We make servo drives and motors and sell them through distributors to builders of small machine tools and robots. Their vertical axes must stay put when power is removed, and their heavy tables make a light motor hunt. They need a brushless servo motor with an encoder and a holding brake that bolts on in place of any motor of the same flange size and plugs into the cables already on the machine. It works indoors. The body meets dust and light splashes; the shaft side stays dry.

| Need | Target or limit |
|---|---|
| Volume, cost | 600 a year; factory cost about €450 |
| Torque | 1.2 N m continuous at stall on a 254 × 254 × 6.35 mm aluminium plate in 25 °C air; at least 0.95 N m at 40 °C; 3.5 N m peak |
| Speed, supply | 6,000 rpm; drive on 230 V mains |
| Holding without power | at least 2.4 N m; releases on 24 V DC less 10%, hot |
| Load inertia | 12 × 10⁻⁴ kg m², at most ten times the motor's own |
| Side load | 300 N at the middle of the shaft end; 20,000 h bearing life at 6,000 rpm |
| Feedback | 1,000 lines with index, differential; three open-collector commutation signals; error within ±2.5 arcmin |
| Mounting | pilot 60 j6 × 2.5 mm; four 5.5 mm holes on a 75 mm circle; shaft 11 k6 × 23 mm with 4 mm key |
| Cables | MIL-DTL-26482 series 1 bayonet, shell 14: 12 pins for power, 18 sockets for feedback |
| Room | 255 mm behind the mounting face; body within 80 mm square; connectors standing out at most 55 mm from the shaft axis, measured square to the side they are on |
| Mass | 3.6 kg |

# The design

**What the numbers ask**

1. **Windings for the drive.** 230 V mains give a bus of about 325 V. I choose 28 V peak, line to line, per 1,000 rpm, so 6,000 rpm generates 168 V and leaves room to push current. That gives √3 × (28/√2) / 104.7 = 0.33 N m per A rms: 3.7 A for 1.2 N m and just under 11 A for 3.5 N m.

2. **Order along the shaft.** From the mounting face back: front bearing, flywheel, stator, rear bearing, brake, encoder, connectors. With the encoder ahead of the brake, every commutation adjustment would mean removing the brake, and the brake would lose its short path for heat into the rear bearing plate. The chosen order takes 229 mm of the 255.

**Enough inertia in a small frame**

3. **A flywheel, not a fat rotor.** The load asks for at least 1.2 × 10⁻⁴ kg m². A 30 mm rotor as long as the 51 mm stack gives about a quarter of that. Getting there by diameter alone needs about 42 mm, which leaves 9 mm a side inside a 60 mm stator for teeth, copper and back iron. A steel disc 56 mm across and 13 thick weighs 0.222 kg and adds ½ × 0.222 × (0.028² + 0.0095²) = 0.97 × 10⁻⁴. The rotor totals 1.4 × 10⁻⁴.

4. **Flywheel at the front.** At the rear it would leave 1.5 mm to the 59 mm bore, where 1.4 mm phase leads must pass. At the front it follows the rotor in and meets no leads.

**Copper in, heat out**

5. **Stator in two rings.** A one-piece core has slots that open inward and needs a needle winder or insertion through the bore. I split it: a ring of twelve teeth, bridged by 0.5 mm at the bore, is wound from outside, and a warm yoke then slides over it. The bridges leak some flux; I accept that for simple winding. Six coils of 58 turns of 0.63 mm wire take two slots each.

6. **Finned aluminium round the stator.** At 3.7 A the winding loses 1.5 × 3.7² × 2.7 Ω = 55 W cold, about 78 W hot; the hot brake coil adds 14 W. I estimate 125 °C in the winding and 85 °C at the case, so insulation is class H. A case that hot burns a hand: the hot-surface sign is cut through the yellow rating plate, so that the black housing shows in its lines, and the manual must ask for a guard, open to the air, wherever the motor is within reach. The yoke is 0.09 mm larger than its bore, nominally. Aluminium outgrows steel by about 0.04 mm at that heat, so a film of heat-curing epoxy holds the stator at the loose end of the tolerance; 3.5 N m shears it with only 0.01 MPa.

**Side load and speed**

7. **A 6202 in front, a 6001 behind.** Bearing centres are 113.5 mm apart and the load acts 24.5 mm ahead of the front one, which carries 300 × 138 / 113.5 = 365 N. With a catalogue rating of about 7.65 kN, a 6202 lasts (7650/365)³ = 9,200 million turns, or over 25,000 h. A 6001 there, at about 5.1 kN, would last 7,600 h. The front bearing is fixed between shoulders and retaining rings, so a push on the shaft goes into the flange. The rear one floats on a wave spring and carries 65 N; the spring's 75 N of thrust is too little beside 365 N to shorten the front one's life.

8. **Shaft in C45.** The shoulder of the 11 mm end is flush with the mounting face; 1 mm further forward, it would hold a pulley 1 mm too far out. Bending there is 300 × 11.5 / 131 = 26 MPa, before the notch effect of its 0.8 mm radius. The retaining ring's groove sees 300 × 19 / 287 = 20 MPa; tripled for its sharp corners that is 60, and C45 bears about 250 in rotating bending.

9. **Magnets bonded and wrapped.** At 6,000 rpm each 10.5 g magnet pulls outward with 0.0105 × 0.0125 × 628² = 52 N. Epoxy and an aramid wrap hold it: the wrap alone would see about 7 MPa, and bears hundreds. The wrap runs 0.55 mm from the teeth.

**Holding when the power goes**

10. **Springs hold, current releases.** Four 70 N springs clamp a disc with two linings at 20 mm mean radius: 280 × 2 × 0.020 × 0.4 = 4.5 N m. At a poor friction of 0.24 it is 2.7 N m. The gap is 0.15 mm new. I estimate that the hot coil lifts the armature across 0.33 mm on 21.6 V, which leaves 0.18 mm for wear. The disc floats on a hexagon with 0.05 mm of play; with the armature's notches, that costs about one degree of backlash while held.

**An encoder next to a brake**

11. **A web between them.** It carries the encoder and shuts off lining dust with a lip seal and two grommets. The brake's field travels down the shaft and would upset Hall sensors, so commutation is read optically from tracks on the code disc.

12. **Disc position.** The slot is 1.8 mm wide and the disc 0.2. The hub is set on a 1 mm feeler gauge, which leaves 0.8 mm on each side whatever the lengths before it. An eccentricity of 0.009 mm at about 15 mm radius is already 2 arcmin. The hub's push fit has up to 0.025 mm of play, which the set screw takes to one side, so the disc is centred within 0.002 mm with the hub clamped on a mandrel like the shaft's end.

**Leads and connectors**

13. **Receptacles side by side.** Two 28.6 mm flanges at 30 mm pitch span 58.6 mm of the 70 mm face. One behind the other they would add 30 mm and break the length limit.

14. **Leads down the brake's flats.** Motor and switch leads pass sleeved slots in the rear plate, then the 51 mm flats; brake leads join the switch leads at the web. Three keyed plugs connect to pigtails soldered to the receptacles on the bench.

**A body for 600 a year**

15. **Extrusion and bar, no castings.** The cost aim rules out die-casting tools, since the bores would still need machining. The two bodies with a constant section are extruded; the flange, rear plate and brake housing come from bar. Aluminium also keeps the mass down: the same body in steel would weigh nearly three times as much.

**Making**

- Finned and connector housings: 6063-T6, extruded, sawn and machined. Their sections must be constant.
- Flange, rear plate, brake housing: 6061-T6, turned and milled. Locating bores and spigots that must agree are cut in one chucking.
- Tooth and yoke laminations: M400-50A, 0.5 mm, 102 of each, stamped in progressive dies; 61,200 of each a year carry the tools.
- Shaft: C45, turned, milled, all seats ground in one holding. Flywheel (42CrMo4) and balance ring (brass): turned and reamed.
- Brake: body turned; pressure plate and armature laser-cut and ground, all in S235. The 304 disc carrier is laser-cut, broached and ground; 303 spacers are ground in sets to fix the gap. The C45 hub is turned, milled and broached; springs are coiled.
- Encoder: 6061 mount milled and hub turned; FR4 board etched; PBT-GF30 cap moulded with 1° draft.
- Cover and rating plate: 5052 sheet, laser-cut. Cover gasket: die-cut nitrile. Grommets: laser-cut silicone.
- Bought: bearings, magnets, wire and insulation, linings, brake coil, read head, the encoder board's two chips, code disc, seal, thermal switches, connectors, fasteners.

**Assembly and service**

1. Bond the stacks, wind the teeth, slide on the warm yoke, lace on three thermal switches and varnish.
2. Shrink the stator into the housing; fit the rear plate and lead plugs.
3. Shrink on the flywheel before the magnets, which its heat would weaken. Add ring, magnets and wrap; balance; fit bearings and flange.
4. Lower the rotor by its flange, its tail in a guide bush.
5. Fit the bench-tested brake, its hub, and the brake housing with the plugs passed through.
6. Fit grommets and encoder; align commutation in the mount's curved slots.
7. Fit connector housing, receptacles, earth and plugs; close the cover. Add rating plate and key.

For service, the cover gives access to the plugs. Removing the connector housing exposes the encoder; with the encoder and grommets out, the brake housing comes off and exposes the brake.

**Check against the brief**

| Target | Verdict |
|---|---|
| 600 a year, €450 | Not costed, and quotes are needed before release; extrusions, bar stock and outside winding serve it |
| 1.2 N m continuous; 0.95 at 40 °C | To be tested; estimated 12% less at 40 °C, about 1.06 N m |
| 3.5 N m peak; 6,000 rpm | To be tested; just under 11 A, 168 V generated |
| Hold 2.4 N m | Not shown: at an assumed friction of 0.24, 2.7 N m new, 2.6 when the gap has worn to 0.33 mm, before the springs' tolerance and relaxation in heat; to be measured hot and worn, with stronger springs and coil if it falls short |
| Release at 21.6 V, hot | To be tested |
| Inertia ratio 10 | Met, 12/1.4 = 8.6 |
| 300 N, 20,000 h | Fatigue life met by calculation, about 25,000 h; the grease's life at 6,000 rpm and 85 °C is to be worked out from the bearing maker's data, and a high-temperature grease ordered if the standard one falls short |
| Encoder signals | 1,000 lines, index and three commutation tracks met; the board carries a differential line driver and an open-collector buffer, but its circuit is not drawn, and the signals are to be tested |
| ±2.5 arcmin | To be tested; estimated 1.9 at worst |
| Mounting | Pilot 60 j6 × 2.5, four 5.5 mm holes on 75, 4 mm key and 11 k6 shaft end met: the 11 mm diameter takes up all 23 mm from the mounting face |
| Cables | Connectors met; the pin assignment is still to be checked against the existing cables |
| Room | Met: 229 mm long of 255; 71.1 mm wide of 80, over the rating plate's rivets; connectors to 48.4 mm of 55 |
| 3.6 kg | Met by calculation, about 3.2 kg by my sum of the pieces; that is over my own aim of 2.95 kg |
| Dust, splashes | To be tested |

Weak spots: continuous torque falls at speed and without the heat-sink plate. The read head is rated 100 °C, not far above the case; it must be measured at full load, and replaced by a hotter-rated one if it gets there. There is no lip seal at the output, so the shaft side must stay dry. The drive must limit the time at peak current: hot copper then gains up to 78 × (3.5/1.2)² / 76 = 9 K a second, so its limit of 11 s must be cut to about 5 s for a winding already at 125 °C, which would otherwise pass class H's 180 °C.

design.py (build123d, millimetres) builds the pieces and their assembly, and ends with product, the parts list, where each made piece names the folder of its shop programs. Its other words: bodies: what moves as one, the first standing still; joins: how the copies of a body hold; joints: a tree, each at 0 in the pose drawn; after: joints that move first; stops: copies that meet at the end of a range; springs: their two ends; cables: drawn only; order: each copy with the way it comes from, and how far; show: about six seconds of the product at work; part_of: the larger machine; yearly: how many are made in a year; spec: the ratings, loads, sizes and flows of such a product; drives: what moves each axis; tools: tool points with their payload; tolerances: datums, sizes and fits that matter, by piece. Part 1 of 3:

FILE: design.py
"""Brushless servo motor, 70 mm frame, two stacks, with flywheel, holding brake and encoder."""

from math import atan2, cos, degrees, radians, sin, sqrt, tan

from build123d import *


# Fits and fasteners
SLIP = 0.05  # spigots in their bores
RUN = 0.03  # the brake's hub on the shaft
ENCODER_FIT = 0.01  # the encoder's hub is a close push fit, so that its disc runs true
STATOR_SHRINK, FLYWHEEL_SHRINK, BALANCE_GRIP = 0.09, 0.04, 0.04  # the brass ring stays tight on a hot rotor
BEARING_GRIP, KEY_GRIP = 0.01, 0.02  # k6 seats and P9 keyseats
BEARING_SLIP, BEARING_FLOAT = 0.01, 0.02  # H6 for the fixed outer ring; G7 for the floating one, which is still free at -20 C
LEAD_IN, EDGE_BREAK = 0.5, 0.3
M3, M3_DRILL, M3_CLEAR, M3_CLOSE, M3_PITCH = 3, 2.5, 3.4, 3.2, 0.5
M25, M25_DRILL, M25_CLEAR = 2.5, 2.05, 2.9
END_THREAD, END_DRILL = 7.5, 9.5  # depths of blind M3 holes
HEAD_BORE_D, HEAD_BORE_DEPTH = 6, 3.2  # counterbore for an M3 socket head
DOWEL_D, DOWEL_L, DOWEL_DEPTH, DOWEL_GRIP = 3, 6, 3.5, 0.02
GASKET_T, GASKET_GAP = 0.5, 0.4  # free and squeezed
PHASE_WIRE, AUX_WIRE, SIGNAL_WIRE, LINK_WIRE = 1.4, 1.2, 0.9, 0.9  # over the insulation

# The body, from the cover up
FRAME, BODY_R = 70, 4
COVER_T = 4
CONNECTOR_HOUSING_L = 41
BRAKE_HOUSING_L = 46
PLATE_T = 6.5
HOUSING_L = 118
FLANGE_T = 13
Z_CONNECTOR_HOUSING = COVER_T + GASKET_GAP
Z_BRAKE_HOUSING = Z_CONNECTOR_HOUSING + CONNECTOR_HOUSING_L
Z_PLATE = Z_BRAKE_HOUSING + BRAKE_HOUSING_L
Z_HOUSING = Z_PLATE + PLATE_T
Z_FLANGE = Z_HOUSING + HOUSING_L
Z_FACE = Z_FLANGE + FLANGE_T

# Front flange: IEC 60072 size 75, with a pilot of 60 j6
FLANGE_R = 10
PILOT_D, PILOT_H = 60, 2.5
PILOT_BAND = (-0.007, 0.012)  # j6
RELIEF_W, RELIEF_DEPTH = 1, 0.3  # round the pilot's foot
RELIEF_BORE = PILOT_D + 0.2  # its cutter stays clear of the finished pilot
BOLT_CIRCLE, BOLT_HOLE_D = 75, 5.5
SCREW_OUT, SCREW_ASIDE, FLANGE_HEAD_BORE_D = 30.3, 19.1, 6.5  # a pair of screws at each corner
RECESS_DEPTH = 10  # from the pilot's face to the bearing
FRONT_BEARING = (15, 35, 11)  # 6202: bore, outside, width
FRONT_SPIGOT_H = 3
FRONT_BOSS_D, FRONT_BOSS_H, FRONT_SHOULDER_D = 42, 8, 31
RING_T, RING_BORE = 1.1, 32
RING_GROOVE_D, RING_GROOVE_W, RING_GAP = 37, 1.2, 8  # the gap lets the ring close to its bore
SHAFT_RING_D, SHAFT_RING_GROOVE_D, SHAFT_RING_GAP = 18.5, 14.3, 1.5  # it bears on the inner ring, and takes a push on the shaft
FRONT_SEAT = FLANGE_T + PILOT_H - RECESS_DEPTH - FRONT_BEARING[2]
Z_SHAFT_RING = Z_FACE + PILOT_H - RECESS_DEPTH

# Finned housing
FIN_SPAN, FIN_PITCH = 68.6, 8
FIN_TIP, FIN_TIP_R, FIN_FLANK = 1.6, 1, 65
INNER_GROOVE_DEPTH, INNER_GROOVE_R = 1.9, 2
OUTER_GROOVE_DEPTH, OUTER_GROOVE_R = 3.4, 3
POST_FROM, POST_TO, CHANNEL_R = 16.9, 21.7, 4.8
FRONT_BORE_D, STATOR_D, REAR_BORE_D = 60.5, 60, 59  # only the stator's own length is tight
STATOR_SEAT = 26.5  # the stator stops on the step to the rear bore
KEYWAY_ANGLE, KEYWAY_W, KEYWAY_TO, KEYWAY_R = 30, 2.9, 32.5, 0.4  # it clocks stator and rear plate to half a degree
RIVET_FROM, RIVET_PITCH = 13, 44
RIVET_D, RIVET_CLEAR, RIVET_L, RIVET_DEPTH = 2, 2.2, 4, 4.5
RATING_PLATE = (50, 43, 0.5)
SIGN_AT, SIGN_R, SIGN_SIDE, SIGN_LINE = (-11, -2), 7, 19.5, 1.2  # the sides of the hot-surface sign stop short of its corners, which hold its middle
SIGN_BAR, SIGN_BAR_Y = 12, -4.4
HEAT_PITCH, HEAT_FROM, HEAT_H, HEAT_SWING = 3.4, -2.8, 5.5, 0.5  # the sign's three waves

# Rear plate
CORNER_PITCH = 59
REAR_BEARING = (12, 28, 8)  # 6001
REAR_SPIGOT_H, PLATE_BORE_D = 2.5, 21
REAR_BOSS_D, REAR_BOSS_TOP = 34, 15
WAVE_D, WAVE_W, WAVE_T = 27.8, 3.3, 0.4
WAVE_GAP, WAVE_PRESS = 2, 0.2
WAVE_SEAT = REAR_BOSS_TOP - REAR_BEARING[2] - WAVE_GAP
BRAKE_SPIGOT_H, BRAKE_SEAT, BRAKE_SEAT_D = 2, 1, 56.1
LEAD_SLOT_R, LEAD_SLOT_W, LEAD_SLOT_ANGLE = 26.4, 4, 30
SLEEVE_T, SLEEVE_OUT = 0.3, 1
PLATE_DOWEL_AT = (30.5, 24.5)
KEY_PIN_D, KEY_PIN_R = 2.5, 31  # stands in the finned housing's keyway

# Brake housing, connector housing and cover
BRAKE_ROOM_D = 64
WEB_FROM, WEB_T, WEB_BORE_D = 4, 5.5, 16  # the web carries the encoder, whose set screw stands clear of the rim
SEAL_D, SEAL_T, SEAL_GRIP, LIP_GRIP = 17, 3, 0.1, 0.2  # keeps the brake's dust from the encoder
WINDOW_R, WINDOW_W, WINDOW_ANGLE = 26.2, 9, 16  # the leads' plugs pass through the web
GROMMET_W, GROMMET_T, GROMMET_GRIP = 11, 3, 0.3
GROMMET_HOLE_R, GROMMET_HOLE_D, GROMMET_SLIT = 28.2, 3, 0.15
HOUSING_DOWEL_AT = (31.5, 15.8)
EARTH_AT, LUG_T, LUG_L, LUG_BARREL_D, LUG_ANGLE = (22.5, 26.5), 0.8, 11, 2.8, 180
WALL, CAVITY_R, RIB_R = 4, 6, 2
CORNER_BOSS_X, CORNER_BOSS_Y = 26.5, 12.5
PAD_W, PAD_H, PAD_R = 13, 3, 1  # keeps the receptacles' inner screw holes blind
SIDE_SCREW_PITCH = (61, 44)
LONG_SCREW_L, LONG_SCREW_BITE = 35, 5.5
CORNER_HEAD_DEPTH = BRAKE_HOUSING_L + LONG_SCREW_BITE - LONG_SCREW_L
SIDE_HEAD_DEPTH = CONNECTOR_HOUSING_L + LONG_SCREW_BITE - LONG_SCREW_L
COVER_SINK_D, COVER_HEAD_D = 6.9, 6.72  # for ISO 10642 M3
GASKET_WINDOW = (2 * CORNER_BOSS_X, FRAME - 2 * WALL)

# Receptacles: MIL-DTL-26482 series 1, box mount, shell size 14
RECEPTACLE_PITCH, RECEPTACLE_Z = 30, 22
SHELL_FLANGE, SHELL_FLANGE_R, SHELL_FLANGE_T = 28.6, 2, 1.6
SHELL_HOLE_PITCH, SHELL_HOLE_D = 23, 3
BARREL_D, BARREL_BORE, BARREL_L, BARREL_BLEND = 22.2, 19.3, 11.4, 0.8
BAYONET_D, BAYONET_H, BAYONET_BACK = 2, 1.3, 3
INSERT_D, PIN_FLOOR, PIN_TIP, SOCKET_FACE = 15.8, 4.5, 11, 12.6
POWER_PIN_D, SIGNAL_PIN_D, SOCKET_D = 1.6, 1, 1.6
TAIL_D, TAIL_L, CUP_L, PANEL_HOLE_D = 20.9, 8, 3, 22  # the rear barrel of shell size 14, and its hole in wall and gasket
SHELL_THREAD, SHELL_DRILL = 4.8, 5.6

# Latching connectors between the motor's leads and the receptacles' pigtails
MOTOR_WAYS, BRAKE_WAYS, SWITCH_WAYS, WAY_PITCH = 3, 2, 2, 3
SOCKET_L, SOCKET_H, SOCKET_BACK, SOCKET_WALL = 17, 6.9, 4, 0.6
NOSE_L, NOSE_H, NOSE_PLAY, NOSE_KEY = 7, 4.3, 0.1, 0.7
LATCH_W, LATCH_T, LATCH_L, LATCH_CATCH = 3, 0.9, 2, 0.5
HOLDER_PAD, HOLDER_L, HOLDER_FOOT, HOLDER_JAW, HOLDER_WALL, HOLDER_GRIP = 10, 7, 5, 6, 1, 0.04
SIDE_HOLDER_AT, BACK_HOLDER_AT = (-5, 19), (12.5, 11)  # along the wall, and height

# Stator: six coils of 58 turns of 0.63 wire in star give 2.7 ohm and, with warm magnets, 28 V at 1000 rpm, line to line
# The rated torque holds at stall on a 254 x 254 x 6.35 aluminium plate in air of 25 C, and is 12% less at 40 C: 78 W in the winding
# and 14 W in the brake bring the winding to 125 C (1.15 K/W) and the case to about 85 C
SLOTS, COILS, POLES = 12, 6, 4
LAMINATIONS, LAMINATION_T = 102, 0.5
STACK_L = LAMINATIONS * LAMINATION_T
STATOR_BORE, BRIDGE, SHOE_R, TOOTH_W = 31.5, 0.5, 17.4, 4
YOKE_BORE, TOOTH_KEY, TOOTH_GRIP, TOOTH_PLAY, PUNCH_R = 50, 0.5, 0.01, 0.2, 0.3
YOKE_TAB_W, YOKE_TAB_TO = 2.5, 31.5
LINER_T, LINER_CUFF, LINER_PLAY = 0.2, 3, 0.3
END_TURN_GAP, END_TURN_H, END_TURN_W = 4, 15, 2.5
END_TURN_IN, END_TURN_OUT = 17.8, 22.7  # radii at which an end turn starts and ends
LAP_H, SEPARATOR_ANGLE = END_TURN_H - END_TURN_GAP, 66
COIL_SPAN, COIL_STEP = 360 / POLES, 360 / COILS
SWITCH_D, SWITCH_T, SWITCH_WALL, SWITCH_CAP_T = 8, 3.5, 0.5, 5
SWITCH_ANGLE, SWITCH_CAP_ANGLE, SWITCH_COILS = 50, 23, (1, 3, 5)  # one coil of each phase
LACING_T, LACING_ANGLE = 0.3, 5
Z_STACK = Z_HOUSING + STATOR_SEAT
Z_END_TURN = Z_STACK - END_TURN_H

# Rotor: 1.4e-4 kg m2, of which the flywheel gives 0.97e-4. It is balanced to G2.5 by drilling the flywheel's rim and the brass ring
MAGNET_SEAT_D, MAGNET_T, MAGNET_ANGLE, WRAP_T = 24, 3, 78, 0.2
MAGNET_L = STACK_L / 2
FLYWHEEL_D, FLYWHEEL_T, FLYWHEEL_BORE = 56, 13, 19
COLLAR_D, COLLAR_L, NECK_D = 22, 18, 16
BALANCE_RING_D, BALANCE_RING_L = 27, 6
Z_FLYWHEEL = Z_STACK + STACK_L + COLLAR_L

# Brake: a unit, whose coil body gives its heat to the rear plate. 4 springs x 70 N x 2 faces x 20 mm hold 4.5 N m at the lining's
# friction of 0.4, and 2.7 N m at 0.24. At 110 C the coil lifts them across 0.38 on 24 V, and across 0.33 on 21.6 V
BRAKE_D, BRAKE_FLATS, BRAKE_CIRCLE, BRAKE_SCREW_ANGLE = 56, 51, 50, 90  # the leads run down the flats
BRAKE_BODY_L, BRAKE_BODY_BORE, BRAKE_SCREW_L, UNIT_SCREW_L = 23, 14, 30, 16
COIL_IN_D, COIL_OUT_D, COIL_DEPTH, POTTING = 30, 43, 19, 0.1
COIL_LEAD_D, COIL_LEAD_Z, BUSH_BORE = 4, 10, 3
SPRINGS, SPRING_ANGLE, SPRING_HOLE_D, SPRING_DEPTH = 4, 60, 5.2, 16
SPRING_D, SPRING_WIRE, SPRING_COILS, SPRING_FREE = 5, 1, 11, 21
ARMATURE_T, ARMATURE_BORE, AIR_GAP = 4.5, 21, 0.15
DISC_D, CARRIER_T, LINING_BORE, LINING_T = 44, 1.8, 36, 1.1
DISC_T = CARRIER_T + 2 * LINING_T
PRESSURE_PLATE_T, PRESSURE_PLATE_BORE = 2.8, 30
SPACER_D, NOTCH_W, HEAD_NOTCH_W, NOTCH_R = 5, 5.1, 6, 1
SPACER_L = DISC_T + ARMATURE_T + AIR_GAP  # all three are ground, so that the gap comes out within 0.05
HUB_AF, HUB_PLAY = 17, 0.05  # with the notches, about one degree of backlash
HUB_D, HUB_L, HUB_COLLAR_L, HUB_BORE, HUB_CHAMFER, HUB_FLOAT = 18.8, 10, 3.5, 10, 1.3, 0.85
HUB_KEY, HUB_KEY_SEAT, HUB_KEYWAY = (3, 3, 8), 1.8, 1.4  # DIN 6885 A
CLIP_GROOVE_D, CLIP_GROOVE_W, CLIP_T = 9.6, 1.1, 1  # DIN 471
Z_BRAKE_BACK = Z_PLATE + BRAKE_SEAT
Z_POLE_FACE = Z_BRAKE_BACK - BRAKE_BODY_L
Z_ARMATURE = Z_POLE_FACE - AIR_GAP - ARMATURE_T
Z_DISC = Z_ARMATURE - DISC_T
Z_PRESSURE_PLATE = Z_DISC - PRESSURE_PLATE_T
Z_HUB = Z_DISC + LINING_T - HUB_FLOAT - HUB_COLLAR_L

# Encoder: its heights run from the web toward the cover. Commutation is read from three tracks of the disc, which the brake's field can't upset
ENCODER_D, MOUNT_ROOM_D = 48, 36
MOUNT_T, MOUNT_BORE, MOUNT_PILOT_H = 3.5, 12, 2
CLAMP_R, CLAMP_ANGLE = 28.2, 20  # the curved slots that set the commutation
EAR_R, EAR_W, EAR_ROOT_R, EAR_TIP_R = 31.4, 18, 3.5, 2
HEAD_W, HEAD_DEPTH, HEAD_H, HEAD_R = 20.1, 13.7, 11.4, 3.8
HEAD_NOSE, HEAD_NOSE_W, HEAD_FLANK, HEAD_PLAY = 8.6, 9.5, 7, 0.3
HEAD_SLOT_FROM, HEAD_SLOT_W, HEAD_SLOT_DEPTH = 6.6, 1.8, 8.6
HEAD_HOLE_X, HEAD_HOLE_PITCH = 19.3, 15
HEAD_PEG_PITCH, HEAD_PEG_D, HEAD_PEG_H, PEG_GROOVE_DEPTH = 5.8, 2, 0.8, 1
HEAD_PIN_X, HEAD_PIN_PITCH, HEAD_PIN_HOLE, LEG_D = 22, 2.54, 0.9, 0.5
CODE_DISC_D, CODE_DISC_T = 33, 0.2
HUB_GAUGE, HUB_TRAVEL = 1, 1.5  # the hub is set on a feeler gauge over the mount's floor, well clear of the shaft's shoulder
ENCODER_HUB_D, ENCODER_HUB_FROM = 16, MOUNT_T + HUB_GAUGE
ENCODER_HUB_L = HEAD_SLOT_FROM + (HEAD_SLOT_W - CODE_DISC_T) / 2 - HUB_GAUGE  # puts the disc in the middle of the slot
ENCODER_NECK_D, ENCODER_NECK_L = 10, 2.8
ENCODER_SHAFT_D, FLAT_DEPTH, FLAT_L = 8, 0.5, 9
SET_SCREW_Z, SET_SCREW_L = 3.2, 4
BOARD_T, BOARD_BORE, BOARD_HOLE_D = 1.6, 8, 2.7
BOARD_SCREW_R, BOARD_SCREW_ANGLE, BOARD_THREAD, BOARD_DRILL = 21, 135, 6.5, 8
HEADER_AT, HEADER, HEADER_WALL, HEADER_FLOOR = (-2, 12), (14, 5, 5), 0.5, 1
HEADER_PITCH, HEADER_HOLE = 2, 0.8
DRIVER_AT, BUFFER_AT = (2, -12), (-12, 0)
DRIVER_L, BUFFER_L, CHIP_W, CHIP_H = 9.9, 8.7, 6, 1.75  # SO-16 and SO-14, over their legs
PLUG_H, PLUG_KEY, PLUG_GRIP = 7.5, 2, 0.04
CAP_WALL, CAP_ROOM, CAP_SKIRT = 1.2, 2.4, 12
CAP_PLAY, CAP_WELL_W, CAP_DRAFT, CAP_BLEND = 0.3, 5.8, 1, 0.3
BOARD_Z = MOUNT_T + HEAD_H
CAP_Z = BOARD_Z + BOARD_T
Z_ENCODER = Z_BRAKE_HOUSING + WEB_FROM

# Shaft: IEC 60072 end, 11 k6, reaching 23 from the flange's face
SHAFT_END_D, SHAFT_OUT, SHOULDER_R = 11 + BEARING_GRIP, 23, 0.8  # the shoulder is flush with the flange's face
SHAFT_END_BAND = (-0.009, 0.002)  # k6, like the bearings' seats: 11.001 to 11.012
WAIST_D = 11.8  # the rear bearing passes freely up to its seat
KEY, KEY_SEAT, KEY_FROM_END = (4, 4, 16), 2.5, 3  # DIN 6885 A
CENTRE_D = 2.5  # centre hole in the rear end
SHAFT_ANGLE = 135  # where the keys point
Z_SHAFT = Z_ENCODER - ENCODER_HUB_FROM - ENCODER_HUB_L - ENCODER_NECK_L
SHAFT_STEPS = [(d, round(top - Z_SHAFT, 2)) for d, top in (  # diameter, and where it ends
    (ENCODER_SHAFT_D - ENCODER_FIT, Z_ENCODER - ENCODER_HUB_FROM + HUB_TRAVEL),
    (HUB_BORE - RUN, Z_HUB + HUB_L),
    (WAIST_D, Z_PLATE + WAVE_SEAT),
    (REAR_BEARING[0] + BEARING_GRIP, Z_PLATE + REAR_BOSS_TOP),
    (NECK_D + BALANCE_GRIP, Z_STACK),
    (MAGNET_SEAT_D, Z_STACK + STACK_L),
    (COLLAR_D, Z_FLYWHEEL),
    (FLYWHEEL_BORE + FLYWHEEL_SHRINK, Z_FLANGE + FRONT_SEAT),
    (FRONT_BEARING[0] + BEARING_GRIP, Z_FACE),
    (SHAFT_END_D, Z_FACE + SHAFT_OUT),
)]
SHAFT_L = SHAFT_STEPS[-1][1]
KEY_Z = SHAFT_L - KEY_FROM_END - KEY[2] / 2
HUB_KEY_Z = Z_HUB + HUB_L / 2 - Z_SHAFT
CLIP_Z = Z_HUB - CLIP_GROOVE_W - Z_SHAFT
SHAFT_RING_Z = Z_SHAFT_RING - Z_SHAFT

UP = (Align.CENTER, Align.CENTER, Align.MIN)
DOWN = (Align.CENTER, Align.CENTER, Align.MAX)
CUT = Mode.SUBTRACT


def polar(r, angle):
    return r * cos(radians(angle)), r * sin(radians(angle))


def circle_of(r, count, first=0):
    return [polar(r, first + k * 360 / count) for k in range(count)]


def corners(dx, dy):
    return [(sx * dx / 2, sy * dy / 2) for sx, sy in ((1, 1), (-1, 1), (-1, -1), (1, -1))]


def opposite(x, y):
    return [(x, y), (-x, -y)]


# Hole patterns
MOUNTING_HOLES = circle_of(BOLT_CIRCLE / 2, 4, 45)
END_SCREWS = [p for pair in zip(corners(2 * SCREW_OUT, 2 * SCREW_ASIDE), corners(2 * SCREW_ASIDE, 2 * SCREW_OUT)) for p in pair]
CORNER_SCREWS = corners(CORNER_PITCH, CORNER_PITCH)
SIDE_SCREWS = corners(*SIDE_SCREW_PITCH)
DOWELS = opposite(*HOUSING_DOWEL_AT)
RIVET_HOLES = corners(RIVET_PITCH, 2 * SCREW_ASIDE)
RIVETS = [(y, RIVET_FROM + RIVET_PITCH / 2 + z) for z, y in RIVET_HOLES]
RECEPTACLES = [(side * RECEPTACLE_PITCH / 2, RECEPTACLE_Z) for side in (1, -1)]  # power, feedback
SHELL_HOLES = corners(SHELL_HOLE_PITCH, SHELL_HOLE_PITCH)
SHELL_SCREWS = [(x + dx, z + dz) for x, z in RECEPTACLES for dx, dz in SHELL_HOLES]
POWER_PINS = circle_of(2.8, 4, 45)
SIGNAL_PINS = circle_of(6, 8, 22.5)
SOCKETS = [(0, 0), *circle_of(3.2, 6), *circle_of(6.2, 11, 90)]
BRAKE_SCREWS = circle_of(BRAKE_CIRCLE / 2, 3, BRAKE_SCREW_ANGLE)
UNIT_SCREWS = circle_of(BRAKE_CIRCLE / 2, 3, -BRAKE_SCREW_ANGLE)
BRAKE_SPRINGS = corners(*polar((BRAKE_D + COIL_OUT_D) / 2, SPRING_ANGLE))
KEY_PIN_AT = polar(KEY_PIN_R, KEYWAY_ANGLE)
CLAMP_SCREWS = circle_of(CLAMP_R, 2, SHAFT_ANGLE - 90)
HEAD_SCREWS = [(HEAD_HOLE_X, side * HEAD_HOLE_PITCH / 2) for side in (1, -1)]
HEAD_PEGS = [(HEAD_HOLE_X, 0), (HEAD_HOLE_X - HEAD_PEG_PITCH, 0)]
HEAD_PINS = [(HEAD_PIN_X, k * HEAD_PIN_PITCH) for k in range(-2, 3)] + [(HEAD_PIN_X - HEAD_PIN_PITCH, k * HEAD_PIN_PITCH) for k in range(-1, 2)]
BOARD_SCREWS = [polar(BOARD_SCREW_R, side * BOARD_SCREW_ANGLE) for side in (1, -1)]
HEADER_PINS = [((k - 2.5) * HEADER_PITCH, row * HEADER_PITCH / 2) for k in range(6) for row in (1, -1)]


def level(z):
    return Plane.XY.offset(z)


def from_below(points, z=0):
    return [Location((x, y, z), (180, 0, 0)) for x, y in points]


def from_above(points, z=0):
    return [Location((x, y, z)) for x, y in points]


def rims(part, d, z):
    """The round edges of diameter d about the axis, at height z."""
    return [e for e in part.edges().filter_by(GeomType.CIRCLE) if abs(2 * e.radius - d) < 0.005 and (e.arc_center - Vector(0, 0, z)).length < 0.005]


def blind_thread(d, length, drill, depth):
    """A tapped hole into -z: the thread, and the drilled hole under it."""
    with BuildPart(mode=Mode.PRIVATE) as hole:
        Cylinder(d / 2, length, align=DOWN)
        Cylinder(drill / 2, depth, align=DOWN)
    return hole.part


def dowel_hole(d):
    """A reamed hole into -z, with its lead-in."""
    with BuildPart(mode=Mode.PRIVATE) as hole:
        Cylinder(d / 2, DOWEL_DEPTH, align=DOWN)
        Cone(d / 2, d / 2 + EDGE_BREAK, EDGE_BREAK, align=DOWN)
    return hole.part


def curved_slot(r, width, angle, middle=0):
    with BuildSketch(mode=Mode.PRIVATE) as slot:
        with BuildLine() as path:
            CenterArc((0, 0), r, middle - angle / 2, angle)
        SlotArc(path.line.edge(), width)
    return slot.sketch


def ring(outside, bore, height):
    with BuildPart() as part:
        with BuildSketch():
            Circle(outside / 2)
            Circle(bore / 2, mode=CUT)
        extrude(amount=height)
    return part.part


# ---------------------------------------------------------------- the body


def make_front_flange():
    top, seat_d, spigot_d = FLANGE_T + PILOT_H, FRONT_BEARING[1] + BEARING_SLIP, FRONT_BORE_D - SLIP
    with BuildPart() as flange:
        with BuildSketch():
            RectangleRounded(FRAME, FRAME, FLANGE_R)
        extrude(amount=FLANGE_T)
        Cylinder(PILOT_D / 2, top, align=UP)
        Cylinder(spigot_d / 2, FRONT_SPIGOT_H, align=DOWN)
        Cylinder(FRONT_BOSS_D / 2, FRONT_BOSS_H, align=DOWN)
        with Locations((0, 0, top)):
            CounterBoreHole(FRONT_SHOULDER_D / 2, seat_d / 2, top - FRONT_SEAT)
        with Locations((0, 0, top - RECESS_DEPTH)):
            Cylinder(RING_GROOVE_D / 2, RING_GROOVE_W, align=UP, mode=CUT)
        with Locations((0, 0, FLANGE_T - RELIEF_DEPTH)):
            add(ring(RELIEF_BORE + 2 * RELIEF_W, RELIEF_BORE, RELIEF_DEPTH), mode=CUT)
        chamfer(rims(flange, PILOT_D, top) + rims(flange, seat_d, top) + rims(flange, spigot_d, -FRONT_SPIGOT_H), LEAD_IN)
        with Locations(from_above(MOUNTING_HOLES, FLANGE_T)):
            CounterSinkHole(BOLT_HOLE_D / 2, BOLT_HOLE_D / 2 + EDGE_BREAK, counter_sink_angle=90)
        with Locations(from_above(END_SCREWS, FLANGE_T)):
            CounterBoreHole(M3_CLEAR / 2, FLANGE_HEAD_BORE_D / 2, HEAD_BORE_DEPTH)
    return flange.part


def fin_section():
    """The extrusion's outline: three ribs and two screw posts a side, and a channel behind each mounting hole."""
    half, channel = FIN_SPAN / 2, 20
    grooves = [(FIN_TIP / 2, FIN_PITCH - FIN_TIP / 2, INNER_GROOVE_DEPTH, INNER_GROOVE_R), (FIN_PITCH + FIN_TIP / 2, POST_FROM, OUTER_GROOVE_DEPTH, OUTER_GROOVE_R)]
    with BuildSketch(mode=Mode.PRIVATE) as section:
        Rectangle(FIN_SPAN, FIN_SPAN)
        with GridLocations(2 * POST_TO + channel, 2 * POST_TO + channel, 2, 2):
            RectangleRounded(channel, channel, CHANNEL_R, mode=CUT)
        for start, end, depth, root in grooves:
            with PolarLocations(half, 4):
                with Locations((0, (start + end) / 2), (0, -(start + end) / 2)):
                    Trapezoid(end - start, depth, FIN_FLANK, rotation=90, align=(Align.CENTER, Align.MIN), mode=CUT)
            fillet(section.vertices().filter_by(lambda v: abs(max(abs(v.X), abs(v.Y)) - half + depth) < 0.001), root)
        fillet(section.vertices().filter_by(lambda v: max(abs(v.X), abs(v.Y)) > half - 0.001), FIN_TIP_R)
    return section.sketch


def keyed_round(d, width, reach, r):
    """A circle with a tongue at the keyway's angle."""
    with BuildSketch(mode=Mode.PRIVATE) as outline:
        Circle(d / 2)
        with PolarLocations(reach / 2, 1, KEYWAY_ANGLE):
            RectangleRounded(reach, width, r)
    return outline.sketch


def make_finned_housing():
    with BuildPart() as housing:
        extrude(fin_section(), HOUSING_L)
        with Locations((0, 0, HOUSING_L)):
            CounterBoreHole(REAR_BORE_D / 2, STATOR_D / 2, HOUSING_L - STATOR_SEAT)
            Cylinder(FRONT_BORE_D / 2, HOUSING_L - STATOR_SEAT - STACK_L - 2 * LEAD_IN, align=DOWN, mode=CUT)
        with Locations((0, 0, STATOR_SEAT + STACK_L)):
            Cone(STATOR_D / 2, FRONT_BORE_D / 2, 2 * LEAD_IN, align=UP, mode=CUT)
        chamfer(rims(housing, FRONT_BORE_D, HOUSING_L) + rims(housing, REAR_BORE_D, 0), LEAD_IN)
        extrude(keyed_round(STATOR_BORE, KEYWAY_W, KEYWAY_TO, KEYWAY_R), HOUSING_L, mode=CUT)
        with Locations(from_above(END_SCREWS, HOUSING_L) + from_below(END_SCREWS)):
            add(blind_thread(M3, END_THREAD, M3_DRILL, END_DRILL), mode=CUT)
        with BuildSketch(Plane.YZ.offset(-FIN_SPAN / 2)):
            with Locations(RIVETS):
                Circle(RIVET_D / 2)
        extrude(amount=RIVET_DEPTH, mode=CUT)
    return housing.part


def make_rear_plate():
    seat_d, front_d, rear_d = REAR_BEARING[1] + BEARING_FLOAT, REAR_BORE_D - SLIP, BRAKE_ROOM_D - SLIP
    with BuildPart() as plate:
        with BuildSketch():
            RectangleRounded(FRAME, FRAME, BODY_R)
        extrude(amount=PLATE_T)
        Cylinder(front_d / 2, PLATE_T + REAR_SPIGOT_H, align=UP)
        Cylinder(REAR_BOSS_D / 2, REAR_BOSS_TOP, align=UP)
        Cylinder(rear_d / 2, BRAKE_SPIGOT_H, align=DOWN)
        with Locations((0, 0, REAR_BOSS_TOP)):
            CounterBoreHole(PLATE_BORE_D / 2, seat_d / 2, REAR_BOSS_TOP - WAVE_SEAT)
        chamfer(rims(plate, seat_d, REAR_BOSS_TOP) + rims(plate, front_d, PLATE_T + REAR_SPIGOT_H) + rims(plate, rear_d, -BRAKE_SPIGOT_H), LEAD_IN)
        with Locations((0, 0, BRAKE_SEAT)):
            Cylinder(BRAKE_SEAT_D / 2, BRAKE_SEAT + BRAKE_SPIGOT_H, align=DOWN, mode=CUT)
        chamfer(rims(plate, BRAKE_SEAT_D, -BRAKE_SPIGOT_H), LEAD_IN)
        with BuildSketch():
            with PolarLocations(0, 2):
                add(curved_slot(LEAD_SLOT_R, LEAD_SLOT_W, LEAD_SLOT_ANGLE))
        extrude(amount=REAR_BOSS_TOP, both=True, mode=CUT)
        with Locations(CORNER_SCREWS + BRAKE_SCREWS):
            Hole(M3 / 2)
        with Locations(from_below(END_SCREWS)):
            CounterBoreHole(M3_CLEAR / 2, HEAD_BORE_D / 2, HEAD_BORE_DEPTH)
        with Locations(from_below([PLATE_DOWEL_AT])):
            add(dowel_hole(DOWEL_D - DOWEL_GRIP), mode=CUT)
        with Locations(from_above([KEY_PIN_AT], PLATE_T)):
            Cylinder((KEY_PIN_D - DOWEL_GRIP) / 2, DOWEL_DEPTH, align=DOWN, mode=CUT)
    return plate.part


def make_brake_housing():
    with BuildPart() as housing:
        with BuildSketch():
            RectangleRounded(FRAME, FRAME, BODY_R)
            Circle(WEB_BORE_D / 2, mode=CUT)
            with PolarLocations(0, 2):
                add(curved_slot(WINDOW_R, WINDOW_W, WINDOW_ANGLE), mode=CUT)
            with Locations(CLAMP_SCREWS):
                Circle(M25 / 2, mode=CUT)
        extrude(amount=BRAKE_HOUSING_L)
        Cylinder(BRAKE_ROOM_D / 2, WEB_FROM, align=UP, mode=CUT)
        with Locations((0, 0, WEB_FROM + WEB_T)):
            Cylinder(BRAKE_ROOM_D / 2, BRAKE_HOUSING_L, align=UP, mode=CUT)
            Cylinder(SEAL_D / 2, SEAL_T, align=DOWN, mode=CUT)
        with BuildSketch(level(WEB_FROM)):
            with PolarLocations(0, 2):
                add(curved_slot(WINDOW_R, GROMMET_W, WINDOW_ANGLE))
        extrude(amount=GROMMET_T, mode=CUT)
        chamfer(rims(housing, BRAKE_ROOM_D, BRAKE_HOUSING_L) + rims(housing, BRAKE_ROOM_D, 0) + rims(housing, WEB_BORE_D, WEB_FROM), LEAD_IN)
        chamfer(rims(housing, SEAL_D, WEB_FROM + WEB_T), EDGE_BREAK)
        with Locations(from_above([PLATE_DOWEL_AT], BRAKE_HOUSING_L)):
            add(dowel_hole(DOWEL_D + SLIP), mode=CUT)
        with Locations(from_below(DOWELS)):
            add(dowel_hole(DOWEL_D - DOWEL_GRIP), mode=CUT)
        with Locations(from_below(CORNER_SCREWS)):
            CounterBoreHole(M3_CLEAR / 2, HEAD_BORE_D / 2, CORNER_HEAD_DEPTH)
        with Locations(from_below([*SIDE_SCREWS, EARTH_AT])):
            add(blind_thread(M3, END_THREAD, M3_DRILL, END_DRILL), mode=CUT)
    return housing.part


def make_dust_seal():
    """A springless lip seal; its lip leans toward the brake."""
    outside, lip, heel = (SEAL_D + SEAL_GRIP) / 2, (HUB_BORE - RUN - LIP_GRIP) / 2, HUB_BORE / 2 + 0.6
    with BuildPart() as seal:
        with BuildSketch(Plane.XZ):
            Polygon((heel, 0), (outside, 0), (outside, SEAL_T), (outside - 1, SEAL_T), (outside - 1, 1), (heel + 0.4, 1), (lip + 0.6, SEAL_T - 0.3), (lip, SEAL_T - 0.5), (lip, SEAL_T - 0.9), align=None)
        revolve(axis=Axis.Z)
    return seal.part


def grommet_section():
    """It shuts a window of the web round the leads, which go in through its slit."""
    with BuildSketch(mode=Mode.PRIVATE) as section:
        add(curved_slot(WINDOW_R, GROMMET_W + GROMMET_GRIP, WINDOW_ANGLE))
        with Locations((GROMMET_HOLE_R, 0)):
            Circle(GROMMET_HOLE_D / 2, mode=CUT)
            Rectangle(GROMMET_W, GROMMET_SLIT, align=(Align.MAX, Align.CENTER), mode=CUT)
    return section.sketch


def make_web_grommet():
    with BuildPart() as grommet:
        extrude(grommet_section(), GROMMET_T)
    return grommet.part


def connector_section():
    """The hollow extrusion: a square tube, filled out in its corners and on two sides for the screws."""
    inside = FRAME - 2 * WALL
    with BuildSketch(mode=Mode.PRIVATE) as section:
        RectangleRounded(FRAME, FRAME, BODY_R)
        RectangleRounded(2 * CORNER_BOSS_X, inside, CAVITY_R, mode=CUT)
        RectangleRounded(inside, 2 * CORNER_BOSS_Y, RIB_R, mode=CUT)
        fillet(section.vertices().filter_by(lambda v: abs(abs(v.X) - CORNER_BOSS_X) + abs(abs(v.Y) - CORNER_BOSS_Y) < 0.001), RIB_R)
        with GridLocations(0, inside, 1, 2):
            Rectangle(PAD_W, 2 * PAD_H)
        fillet(section.vertices().filter_by(lambda v: abs(abs(v.X) - PAD_W / 2) < 0.001 and abs(v.Y) < inside / 2 + 0.001), PAD_R)
    return section.sketch


def make_connector_housing():
    face = Plane.XZ.offset(FRAME / 2)
    with BuildPart() as housing:
        extrude(connector_section(), CONNECTOR_HOUSING_L)
        with Locations(from_below(SIDE_SCREWS)):
            CounterBoreHole(M3_CLEAR / 2, HEAD_BORE_D / 2, SIDE_HEAD_DEPTH)
        with Locations(from_below(CORNER_SCREWS)):
            add(blind_thread(M3, END_THREAD, M3_DRILL, END_DRILL), mode=CUT)
        with Locations(from_above(DOWELS, CONNECTOR_HOUSING_L)):
            add(dowel_hole(DOWEL_D + SLIP), mode=CUT)
        with BuildSketch(face):
            with Locations(RECEPTACLES):
                Circle(PANEL_HOLE_D / 2)
        extrude(amount=-(WALL + CAVITY_R), mode=CUT)
        with Locations(face):
            with Locations(SHELL_SCREWS):
                add(blind_thread(M25, SHELL_THREAD, M25_DRILL, SHELL_DRILL), mode=CUT)
    return housing.part


def make_end_cover():
    with BuildPart() as cover:
        with BuildSketch():
            RectangleRounded(FRAME, FRAME, BODY_R)
        extrude(amount=COVER_T)
        with Locations(from_below(CORNER_SCREWS)):
            CounterSinkHole(M3_CLEAR / 2, COVER_SINK_D / 2, counter_sink_angle=90)
    return cover.part


def make_cover_gasket():
    with BuildPart() as gasket:
        with BuildSketch():
            RectangleRounded(FRAME, FRAME, BODY_R)
            RectangleRounded(*GASKET_WINDOW, CAVITY_R, mode=CUT)
            with Locations(CORNER_SCREWS):
                Circle(M3_CLEAR / 2, mode=CUT)
        extrude(amount=GASKET_T)
    return gasket.part


def hot_sign():
    """The hot-surface sign: three waves over a bar, in a triangle."""
    wave = [(HEAT_SWING * sin(radians(45 * k)), HEAT_H * k / 8) for k in range(9)]
    with BuildSketch(mode=Mode.PRIVATE) as sign:
        with PolarLocations(SIGN_R, 3, -90):
            Rectangle(SIGN_LINE, SIGN_SIDE)
        with Locations((0, SIGN_BAR_Y)):
            Rectangle(SIGN_BAR, SIGN_LINE)
        with Locations([(k * HEAT_PITCH, HEAT_FROM) for k in (-1, 0, 1)]):
            Polygon(*[(x + SIGN_LINE / 2, y) for x, y in wave], *[(x - SIGN_LINE / 2, y) for x, y in reversed(wave)], align=None)
    return sign.sketch


def make_rating_plate():
    length, width, thickness = RATING_PLATE
    with BuildPart() as plate:
        with BuildSketch():
            RectangleRounded(length, width, RIVET_D)
            add(Pos(*SIGN_AT, 0) * hot_sign(), mode=CUT)
            with Locations(RIVET_HOLES):
                Circle(RIVET_CLEAR / 2, mode=CUT)
        extrude(amount=thickness)
    return plate.part


# ---------------------------------------------------------------- the stator


def slot_outline(reach):
    """One slot on +x, between parallel-sided teeth: from the bridge, over the tooth shoes, out to the radius reach."""
    def on_flank(r):
        return Vector(sqrt(r ** 2 - (TOOTH_W / 2) ** 2), -TOOTH_W / 2).rotate(Axis.Z, 180 / SLOTS)
    half = [Vector(STATOR_BORE / 2 + BRIDGE, 2 * BRIDGE), on_flank(SHOE_R), on_flank(reach)]
    return [(p.X, -p.Y) for p in half] + [(p.X, p.Y) for p in reversed(half)]


def tooth_section():
    """Teeth that are bridged at the bore; the slots open outward for winding."""
    tip = YOKE_BORE / 2 + TOOTH_KEY + TOOTH_GRIP
    with BuildSketch(mode=Mode.PRIVATE) as section:
        Circle(tip)
        with PolarLocations(0, SLOTS):
            Polygon(*slot_outline(STATOR_D / 2), align=None, mode=CUT)
        fillet(section.vertices().filter_by(lambda v: Vector(v).length > SHOE_R - 0.01), PUNCH_R)
        Circle(STATOR_BORE / 2, mode=CUT)
    return section.sketch


def yoke_section():
    """The back iron, with a shallow notch for each tooth, which bears on its tip only, and a tab for the housing's keyway."""
    with BuildSketch(mode=Mode.PRIVATE) as notches:
        with PolarLocations(YOKE_BORE / 2, SLOTS, 180 / SLOTS):
            Rectangle(TOOTH_W, TOOTH_W + TOOTH_PLAY)
        Circle(YOKE_BORE / 2 + TOOTH_KEY, mode=Mode.INTERSECT)
    with BuildSketch(mode=Mode.PRIVATE) as section:
        add(keyed_round(STATOR_D + STATOR_SHRINK, YOKE_TAB_W, YOKE_TAB_TO, KEYWAY_R))
        Circle(YOKE_BORE / 2, mode=CUT)
        add(notches.sketch, mode=CUT)
    return section.sketch


def make_tooth_lamination():
    with BuildPart() as lamination:
        extrude(tooth_section(), LAMINATION_T)
    return lamination.part


def make_yoke_lamination():
    with BuildPart() as lamination:
        extrude(yoke_section(), LAMINATION_T)
    return lamination.part


def slot_fill(inset):
    with BuildSketch(mode=Mode.PRIVATE) as fill:
        Polygon(*slot_outline(YOKE_BORE / 2 - LINER_PLAY), align=None)
        offset(amount=-inset, kind=Kind.INTERSECTION)
    return fill.sketch


def make_slot_liner():
    with BuildPart() as liner:
        with BuildSketch(level(-LINER_CUFF)):
            add(slot_fill(0.02))
            add(slot_fill(LINER_T), mode=CUT)
        extrude(amount=STACK_L + 2 * LINER_CUFF)
    return liner.part


# The middle line of an end turn. It winds outward, so that six alike lap over each other
LAP = Edge.make_three_point_arc(polar(END_TURN_IN, -3), polar((END_TURN_IN + END_TURN_OUT) / 2, COIL_SPAN / 2), polar(END_TURN_OUT, COIL_SPAN + 3))
LAP_IN, LAP_OUT = LAP.radius - END_TURN_W / 2, LAP.radius + END_TURN_W / 2


def end_turn():
    with BuildSketch(mode=Mode.PRIVATE) as plan:
        SlotArc(LAP, END_TURN_W)
    return plan.sketch


def on_lap(k, angle, z):
    """The place of what lies on an end turn of coil k: the centre of its curve, with x toward its point at that angle."""
    way = Vector(polar((END_TURN_IN + END_TURN_OUT) / 2, angle)) - LAP.arc_center
    return Rot(Z=k * COIL_STEP) * Pos(LAP.arc_center) * Pos(Z=z) * Rot(Z=degrees(atan2(way.Y, way.X)))


def lap_band(inside, outside, extra, angle):
    """A length of a band that curves like an end turn, and is higher than it by extra at both edges."""
    with BuildPart(mode=Mode.PRIVATE) as band:
        with BuildSketch(Plane.XZ.rotated((0, 0, -angle / 2))):
            with Locations((inside, -extra)):
                Rectangle(outside - inside, LAP_H + 2 * extra, align=Align.MIN)
        revolve(axis=Axis.Z, revolution_arc=angle)
    return band.part


def make_stator_coil():
    """A full-pitch coil: two sides in their slots, and an end turn at each end of the stack."""
    lap, up = end_turn(), (0, 0, 1)
    with BuildSketch() as sides:
        with PolarLocations(0, 2, 0, COIL_SPAN, endpoint=True):
            add(slot_fill(LINER_T))
    with BuildPart() as coil:
        extrude(Pos(Z=STACK_L + END_TURN_GAP) * lap, LAP_H, dir=up)
        fillet(coil.edges().group_by(Axis.Z)[-1], END_TURN_W / 3)
        extrude(Pos(Z=STACK_L) * (lap & sides.sketch), END_TURN_GAP, dir=up)
        extrude(Pos(Z=STACK_L / 2) * sides.sketch, STACK_L / 2 + LINER_CUFF, dir=up)
        mirror(about=level(STACK_L / 2))
    return coil.part


def make_phase_separator():
    """Paper wrapped round an end turn, wherever it crosses the other phases' slots or laps their end turns."""
    with BuildPart() as wrap:
        add(lap_band(LAP_IN - LINER_T, LAP_OUT + LINER_T, LINER_T, SEPARATOR_ANGLE))
        add(lap_band(LAP_IN, LAP_OUT, 0, COIL_SPAN), mode=CUT)
    return wrap.part


def make_plate_sleeve():
    """Sleeving that lines a curved slot, and keeps the leads off its edges."""
    with BuildPart() as sleeve:
        with BuildSketch():
            add(curved_slot(LEAD_SLOT_R, LEAD_SLOT_W, LEAD_SLOT_ANGLE))
            add(curved_slot(LEAD_SLOT_R, LEAD_SLOT_W - 2 * SLEEVE_T, LEAD_SLOT_ANGLE), mode=CUT)
        extrude(amount=PLATE_T + REAR_SPIGOT_H - BRAKE_SEAT + SLEEVE_OUT)
    return sleeve.part


SWITCH_SEAT = Location((LAP_OUT + LINER_T + SWITCH_WALL, 0, LAP_H / 2), (0, 90, 0))


def make_thermal_switch():
    with BuildPart() as switch:
        Cylinder(SWITCH_D / 2, SWITCH_T, align=UP)
        fillet(switch.edges().group_by(Axis.Z)[-1], 0.8)
    return switch.part


def make_switch_cap():
    """The switch's own insulation, which lies on the end turn with its whole face."""
    with BuildPart() as cap:
        add(lap_band(LAP_OUT + LINER_T, LAP_OUT + LINER_T + SWITCH_CAP_T, 0, SWITCH_CAP_ANGLE))
        with Locations(SWITCH_SEAT):
            Cylinder(SWITCH_D / 2, SWITCH_T, align=UP, mode=CUT)
            with Locations((0, 0, SWITCH_T / 2)):
                Cylinder(AUX_WIRE / 2, 2 * SWITCH_D, rotation=(90, 0, 0), mode=CUT)  # a lead each way
    return cap.part


def make_switch_lacing():
    """It draws the switch into the end turn before the stator is varnished."""
    inside, outside = LAP_IN - LINER_T, LAP_OUT + LINER_T + SWITCH_CAP_T
    with BuildPart() as lacing:
        add(lap_band(inside - LACING_T, outside + LACING_T, LINER_T + LACING_T, LACING_ANGLE))
        add(lap_band(inside, outside, LINER_T, COIL_SPAN), mode=CUT)
    return lacing.part


# ---------------------------------------------------------------- the rotor


def shaft_chamfer(d, next_d):
    """The lead-in at a step between two diameters; a low step is all chamfer."""
    sharp = max(d, next_d) in (ENCODER_SHAFT_D - ENCODER_FIT, WAIST_D)
    return min(EDGE_BREAK if sharp else LEAD_IN, round(abs(d - next_d) / 2 - 0.005, 2))


def make_shaft():
    with BuildPart() as shaft:
        for (d, top), (_, bottom) in zip(SHAFT_STEPS, [(0, 0), *SHAFT_STEPS]):
            with Locations((0, 0, bottom)):
                Cylinder(d / 2, top - bottom, align=UP)
        for (d, top), (next_d, _) in zip([(0, 0), *SHAFT_STEPS], [*SHAFT_STEPS, (0, 0)]):
            chamfer(rims(shaft, max(d, next_d), top), shaft_chamfer(d, next_d))
        fillet(rims(shaft, SHAFT_END_D, SHAFT_STEPS[-2][1]), SHOULDER_R)
        Cone(CENTRE_D / 2, 0, CENTRE_D / 2 / tan(radians(30)), align=UP, mode=CUT)
        with Locations((0, 0, CLIP_Z)):
            add(ring(HUB_BORE, CLIP_GROOVE_D, CLIP_GROOVE_W), mode=CUT)
        with Locations((0, 0, SHAFT_RING_Z)):
            add(ring(SHAFT_RING_D, SHAFT_RING_GROOVE_D, CLIP_GROOVE_W), mode=CUT)
        for d, (width, _, length), depth, z in ((SHAFT_END_D, KEY, KEY_SEAT, KEY_Z), (HUB_BORE, HUB_KEY, HUB_KEY_SEAT, HUB_KEY_Z)):
            with BuildSketch(Plane.YZ.offset(d / 2)):
                with Locations((0, z)):
                    SlotOverall(length, width - KEY_GRIP, rotation=90)
            extrude(amount=-depth, mode=CUT)
        with Locations((ENCODER_SHAFT_D / 2 - FLAT_DEPTH, 0, 0)):
            Box(FLAT_DEPTH, ENCODER_SHAFT_D, FLAT_L, align=(Align.MIN, Align.CENTER, Align.MIN), mode=CUT)
    return shaft.part


def make_rotor_magnet():
    with BuildPart() as magnet:
        with BuildSketch(Plane.XZ):
            with Locations((MAGNET_SEAT_D / 2, 0)):
                Rectangle(MAGNET_T, MAGNET_L, align=Align.MIN)
        revolve(axis=Axis.Z, revolution_arc=MAGNET_ANGLE)
    return magnet.part


def make_magnet_wrap():
    over = MAGNET_SEAT_D + 2 * MAGNET_T
    return ring(over + 2 * WRAP_T, over, STACK_L)


def make_flywheel():
    with BuildPart() as flywheel:
        Cylinder(FLYWHEEL_D / 2, FLYWHEEL_T, align=UP)
        Hole(FLYWHEEL_BORE / 2)
        chamfer(flywheel.edges().filter_by(GeomType.CIRCLE), LEAD_IN)
    return flywheel.part


def make_balance_ring():
    """The rear balancing plane, and the magnets' stop."""
    with BuildPart() as balance:
        Cylinder(BALANCE_RING_D / 2, BALANCE_RING_L, align=UP)
        Hole(NECK_D / 2)
        chamfer(balance.edges().filter_by(GeomType.CIRCLE), LEAD_IN)
    return balance.part


def parallel_key(width, height, length):
    with BuildPart() as key:
        with BuildSketch(Plane.YZ):
            SlotOverall(length, width, rotation=90)
        extrude(amount=height)
    return key.part


def make_shaft_key():
    return parallel_key(*KEY)


def make_hub_key():
    return parallel_key(*HUB_KEY)


def bearing_inner(bore, outside, width):
    with BuildPart() as inner:
        add(ring(bore + 0.32 * (outside - bore), bore, width))
        with Locations((0, 0, width / 2)):
            Torus((bore + outside) / 4, 0.14 * (outside - bore), mode=CUT)  # raceway
    return inner.part


def bearing_outer(bore, outside, width):
    """The outer ring with its row of balls and two shields."""
    with BuildPart() as outer:
        add(ring(outside, bore + 0.33 * (outside - bore), width))
        with Locations((0, 0, width / 2)):
            Torus((bore + outside) / 4, 0.14 * (outside - bore) - 0.02)
        with Locations(from_above([(0, 0)], width) + from_below([(0, 0)])):
            Cylinder((bore + 0.7 * (outside - bore)) / 2, EDGE_BREAK, align=DOWN, mode=CUT)
            Cylinder((bore + 0.45 * (outside - bore)) / 2, 3 * EDGE_BREAK, align=DOWN, mode=CUT)  # the shield's inner bead
    return outer.part


def make_front_bearing_inner():
    return bearing_inner(*FRONT_BEARING)


def make_front_bearing_outer():
    return bearing_outer(*FRONT_BEARING)


def make_rear_bearing_inner():
    return bearing_inner(*REAR_BEARING)


def make_rear_bearing_outer():
    return bearing_outer(*REAR_BEARING)


def make_retaining_ring():
    with BuildPart() as clip:
        add(ring(RING_GROOVE_D, RING_BORE, RING_T))
        Box(RING_GROOVE_D, RING_GAP, RING_T, align=(Align.MIN, Align.CENTER, Align.MIN), mode=CUT)
    return clip.part


def make_shaft_ring():
    with BuildPart() as clip:
        add(ring(SHAFT_RING_D, SHAFT_RING_GROOVE_D, CLIP_T))
        Box(SHAFT_RING_D, SHAFT_RING_GAP, CLIP_T, align=(Align.MIN, Align.CENTER, Align.MIN), mode=CUT)
    return clip.part


def make_wave_spring():
    rise = (WAVE_GAP + WAVE_PRESS - WAVE_T) / 2
    with BuildPart() as spring:
        for angle in range(15, 360, 15):
            with BuildSketch(Plane.XZ.rotated((0, 0, angle))):
                with Locations((WAVE_D / 2 - WAVE_W, rise * (1 + cos(radians(3 * angle + 180))))):
                    Rectangle(WAVE_W, WAVE_T, align=Align.MIN)
        loft(ruled=True)
    return spring.part

# ---------------------------------------------------------------- the brake


def brake_outline(*notches):
    """A circle with two flats, and three notches for each (width, circle of their centres, first angle)."""
    with BuildSketch(mode=Mode.PRIVATE) as outline:
        Circle(BRAKE_D / 2)
        Rectangle(BRAKE_FLATS, FRAME, mode=Mode.INTERSECT)
        for width, circle, angle in notches:
            with PolarLocations(circle / 2 + width, 3, angle):
                SlotCenterToCenter(2 * width, width, mode=CUT)
        offset(amount=-NOTCH_R)  # in and out again, which rounds the horns
        offset(amount=NOTCH_R)
    return outline.sketch


HEAD_NOTCHES = (HEAD_NOTCH_W, BRAKE_CIRCLE, BRAKE_SCREW_ANGLE)  # the mounting screws' heads pass down to the coil body
SPACER_NOTCHES = (NOTCH_W, BRAKE_CIRCLE - LEAD_IN, -BRAKE_SCREW_ANGLE)  # they place the spacers, and bear on them with their flanks


def make_pressure_plate():
    with BuildPart() as plate:
        with BuildSketch():
            add(brake_outline(HEAD_NOTCHES))
            Circle(PRESSURE_PLATE_BORE / 2, mode=CUT)
            with Locations(UNIT_SCREWS):
                Circle(M3_CLOSE / 2, mode=CUT)
        extrude(amount=PRESSURE_PLATE_T)
    return plate.part


def make_friction_disc():
    """The steel carrier of the two linings."""
    with BuildPart() as disc:
        with BuildSketch():
            Circle(DISC_D / 2)
            RegularPolygon(HUB_AF / 2, 6, major_radius=False, mode=CUT)
        extrude(amount=CARRIER_T)
    return disc.part


def make_brake_lining():
    return ring(DISC_D, LINING_BORE, LINING_T)


def make_brake_armature():
    with BuildPart() as armature:
        with BuildSketch():
            add(brake_outline(HEAD_NOTCHES, SPACER_NOTCHES))
            Circle(ARMATURE_BORE / 2, mode=CUT)
        extrude(amount=ARMATURE_T)
    return armature.part


def make_brake_body():
    with BuildPart() as body:
        Cylinder(BRAKE_D / 2, BRAKE_BODY_L, align=UP)
        Hole(BRAKE_BODY_BORE / 2)
        chamfer(rims(body, BRAKE_D, 0), LEAD_IN)
        Box(BRAKE_FLATS, FRAME, BRAKE_BODY_L, align=UP, mode=Mode.INTERSECT)
        with Locations((0, 0, BRAKE_BODY_L - COIL_DEPTH)):
            add(ring(COIL_OUT_D, COIL_IN_D, COIL_DEPTH), mode=CUT)
        with Locations(from_above(BRAKE_SPRINGS, BRAKE_BODY_L)):
            Cylinder(SPRING_HOLE_D / 2, SPRING_DEPTH, align=DOWN, mode=CUT)
        with Locations(BRAKE_SCREWS):
            Hole(M3_CLOSE / 2)
        with Locations(from_above(UNIT_SCREWS, BRAKE_BODY_L)):
            add(blind_thread(M3, END_THREAD, M3_DRILL, END_DRILL), mode=CUT)
        with BuildSketch(Plane.YZ.offset(BRAKE_FLATS / 2)):
            with Locations((0, COIL_LEAD_Z)):
                Circle(COIL_LEAD_D / 2)
        extrude(amount=-(BRAKE_FLATS - COIL_OUT_D) / 2 - 1, mode=CUT)
    return body.part


def make_brake_coil():
    return ring(COIL_OUT_D - 2 * POTTING, COIL_IN_D + 2 * POTTING, COIL_DEPTH - LEAD_IN)


def make_lead_bush():
    """It keeps the coil's leads off the edges of their hole."""
    return ring(COIL_LEAD_D, BUSH_BORE, (BRAKE_FLATS - COIL_OUT_D) / 2)


def make_brake_spacer():
    """It sets the air gap and takes the armature's torque."""
    return ring(SPACER_D, M3_CLOSE, SPACER_L)


def make_brake_spring():
    return ring(SPRING_D, SPRING_D - 2 * SPRING_WIRE, SPRING_DEPTH + AIR_GAP)


def hub_hexagon():
    with BuildSketch(mode=Mode.PRIVATE) as hexagon:
        RegularPolygon((HUB_AF - HUB_PLAY) / 2, 6, major_radius=False)
    return hexagon.sketch


def make_brake_hub():
    """A hexagon, on which the friction disc floats, and a round collar to hold it by."""
    with BuildPart() as hub:
        Cylinder(HUB_D / 2, HUB_L, align=UP)
        Hole(HUB_BORE / 2)
        chamfer(rims(hub, HUB_BORE, 0) + rims(hub, HUB_BORE, HUB_L) + rims(hub, HUB_D, 0), EDGE_BREAK)
        chamfer(rims(hub, HUB_D, HUB_L), HUB_CHAMFER)
        with BuildSketch(level(HUB_COLLAR_L)):
            Circle(HUB_D)
            add(hub_hexagon(), mode=CUT)
        extrude(amount=HUB_L, mode=CUT)
        Box(HUB_BORE / 2 + HUB_KEYWAY, HUB_KEY[0], HUB_L, align=(Align.MIN, Align.CENTER, Align.MIN), mode=CUT)
    return hub.part


def make_circlip():
    with BuildPart() as clip:
        with BuildSketch():
            with Locations((-0.4, 0)):
                Circle(CLIP_GROOVE_D / 2 + 1.4)
            with Locations((6.2, 1.9), (6.2, -1.9)):
                RectangleRounded(3.4, 2.8, 1)
                Circle(0.75, mode=CUT)
            Circle(CLIP_GROOVE_D / 2, mode=CUT)
            Rectangle(CLIP_GROOVE_D, 1, align=(Align.MIN, Align.CENTER), mode=CUT)
        extrude(amount=CLIP_T)
    return clip.part


# ---------------------------------------------------------------- the encoder


def mount_outline():
    """A disc with two ears for the curved slots."""
    with BuildSketch(mode=Mode.PRIVATE) as outline:
        Circle(EAR_R)
        Rectangle(EAR_W, FRAME, mode=Mode.INTERSECT)
        Circle(ENCODER_D / 2)
        fillet(outline.vertices().filter_by(lambda v: ENCODER_D / 4 < abs(v.Y) < ENCODER_D / 2), EAR_ROOT_R)
        fillet(outline.vertices().filter_by(lambda v: abs(v.Y) > CLAMP_R), EAR_TIP_R)
    return outline.sketch


def mount_wall():
    """The wall round the code disc, open where the read head stands."""
    with BuildSketch(mode=Mode.PRIVATE) as wall:
        Circle(ENCODER_D / 2)
        Circle(MOUNT_ROOM_D / 2, mode=CUT)
        Rectangle(ENCODER_D, HEAD_W + 2 * HEAD_PLAY, align=(Align.MIN, Align.CENTER), mode=CUT)
    return wall.sketch


def peg_groove():
    """The read head slides in flat, with its pegs in this groove, until the first one meets the end."""
    with BuildSketch(mode=Mode.PRIVATE) as groove:
        SlotCenterPoint(*HEAD_PEGS, HEAD_PEG_D)
    return groove.sketch


def make_encoder_mount():
    with BuildPart() as mount:
        extrude(mount_outline(), MOUNT_T)
        with BuildSketch(level(MOUNT_T)):
            add(peg_groove())
        extrude(amount=-PEG_GROOVE_DEPTH, mode=CUT)
        extrude(mount_wall(), BOARD_Z)
        Cylinder((WEB_BORE_D - SLIP) / 2, MOUNT_PILOT_H, align=DOWN)
        chamfer(rims(mount, WEB_BORE_D - SLIP, -MOUNT_PILOT_H), EDGE_BREAK)
        Hole(MOUNT_BORE / 2)
        with BuildSketch():
            with PolarLocations(0, 2):
                add(curved_slot(CLAMP_R, M25_CLEAR, CLAMP_ANGLE, 90))
            with Locations(HEAD_SCREWS):
                Circle(M25 / 2)
        extrude(amount=MOUNT_T, mode=CUT)
        with Locations(from_above(BOARD_SCREWS, BOARD_Z)):
            add(blind_thread(M25, BOARD_THREAD, M25_DRILL, BOARD_DRILL), mode=CUT)
    return mount.part
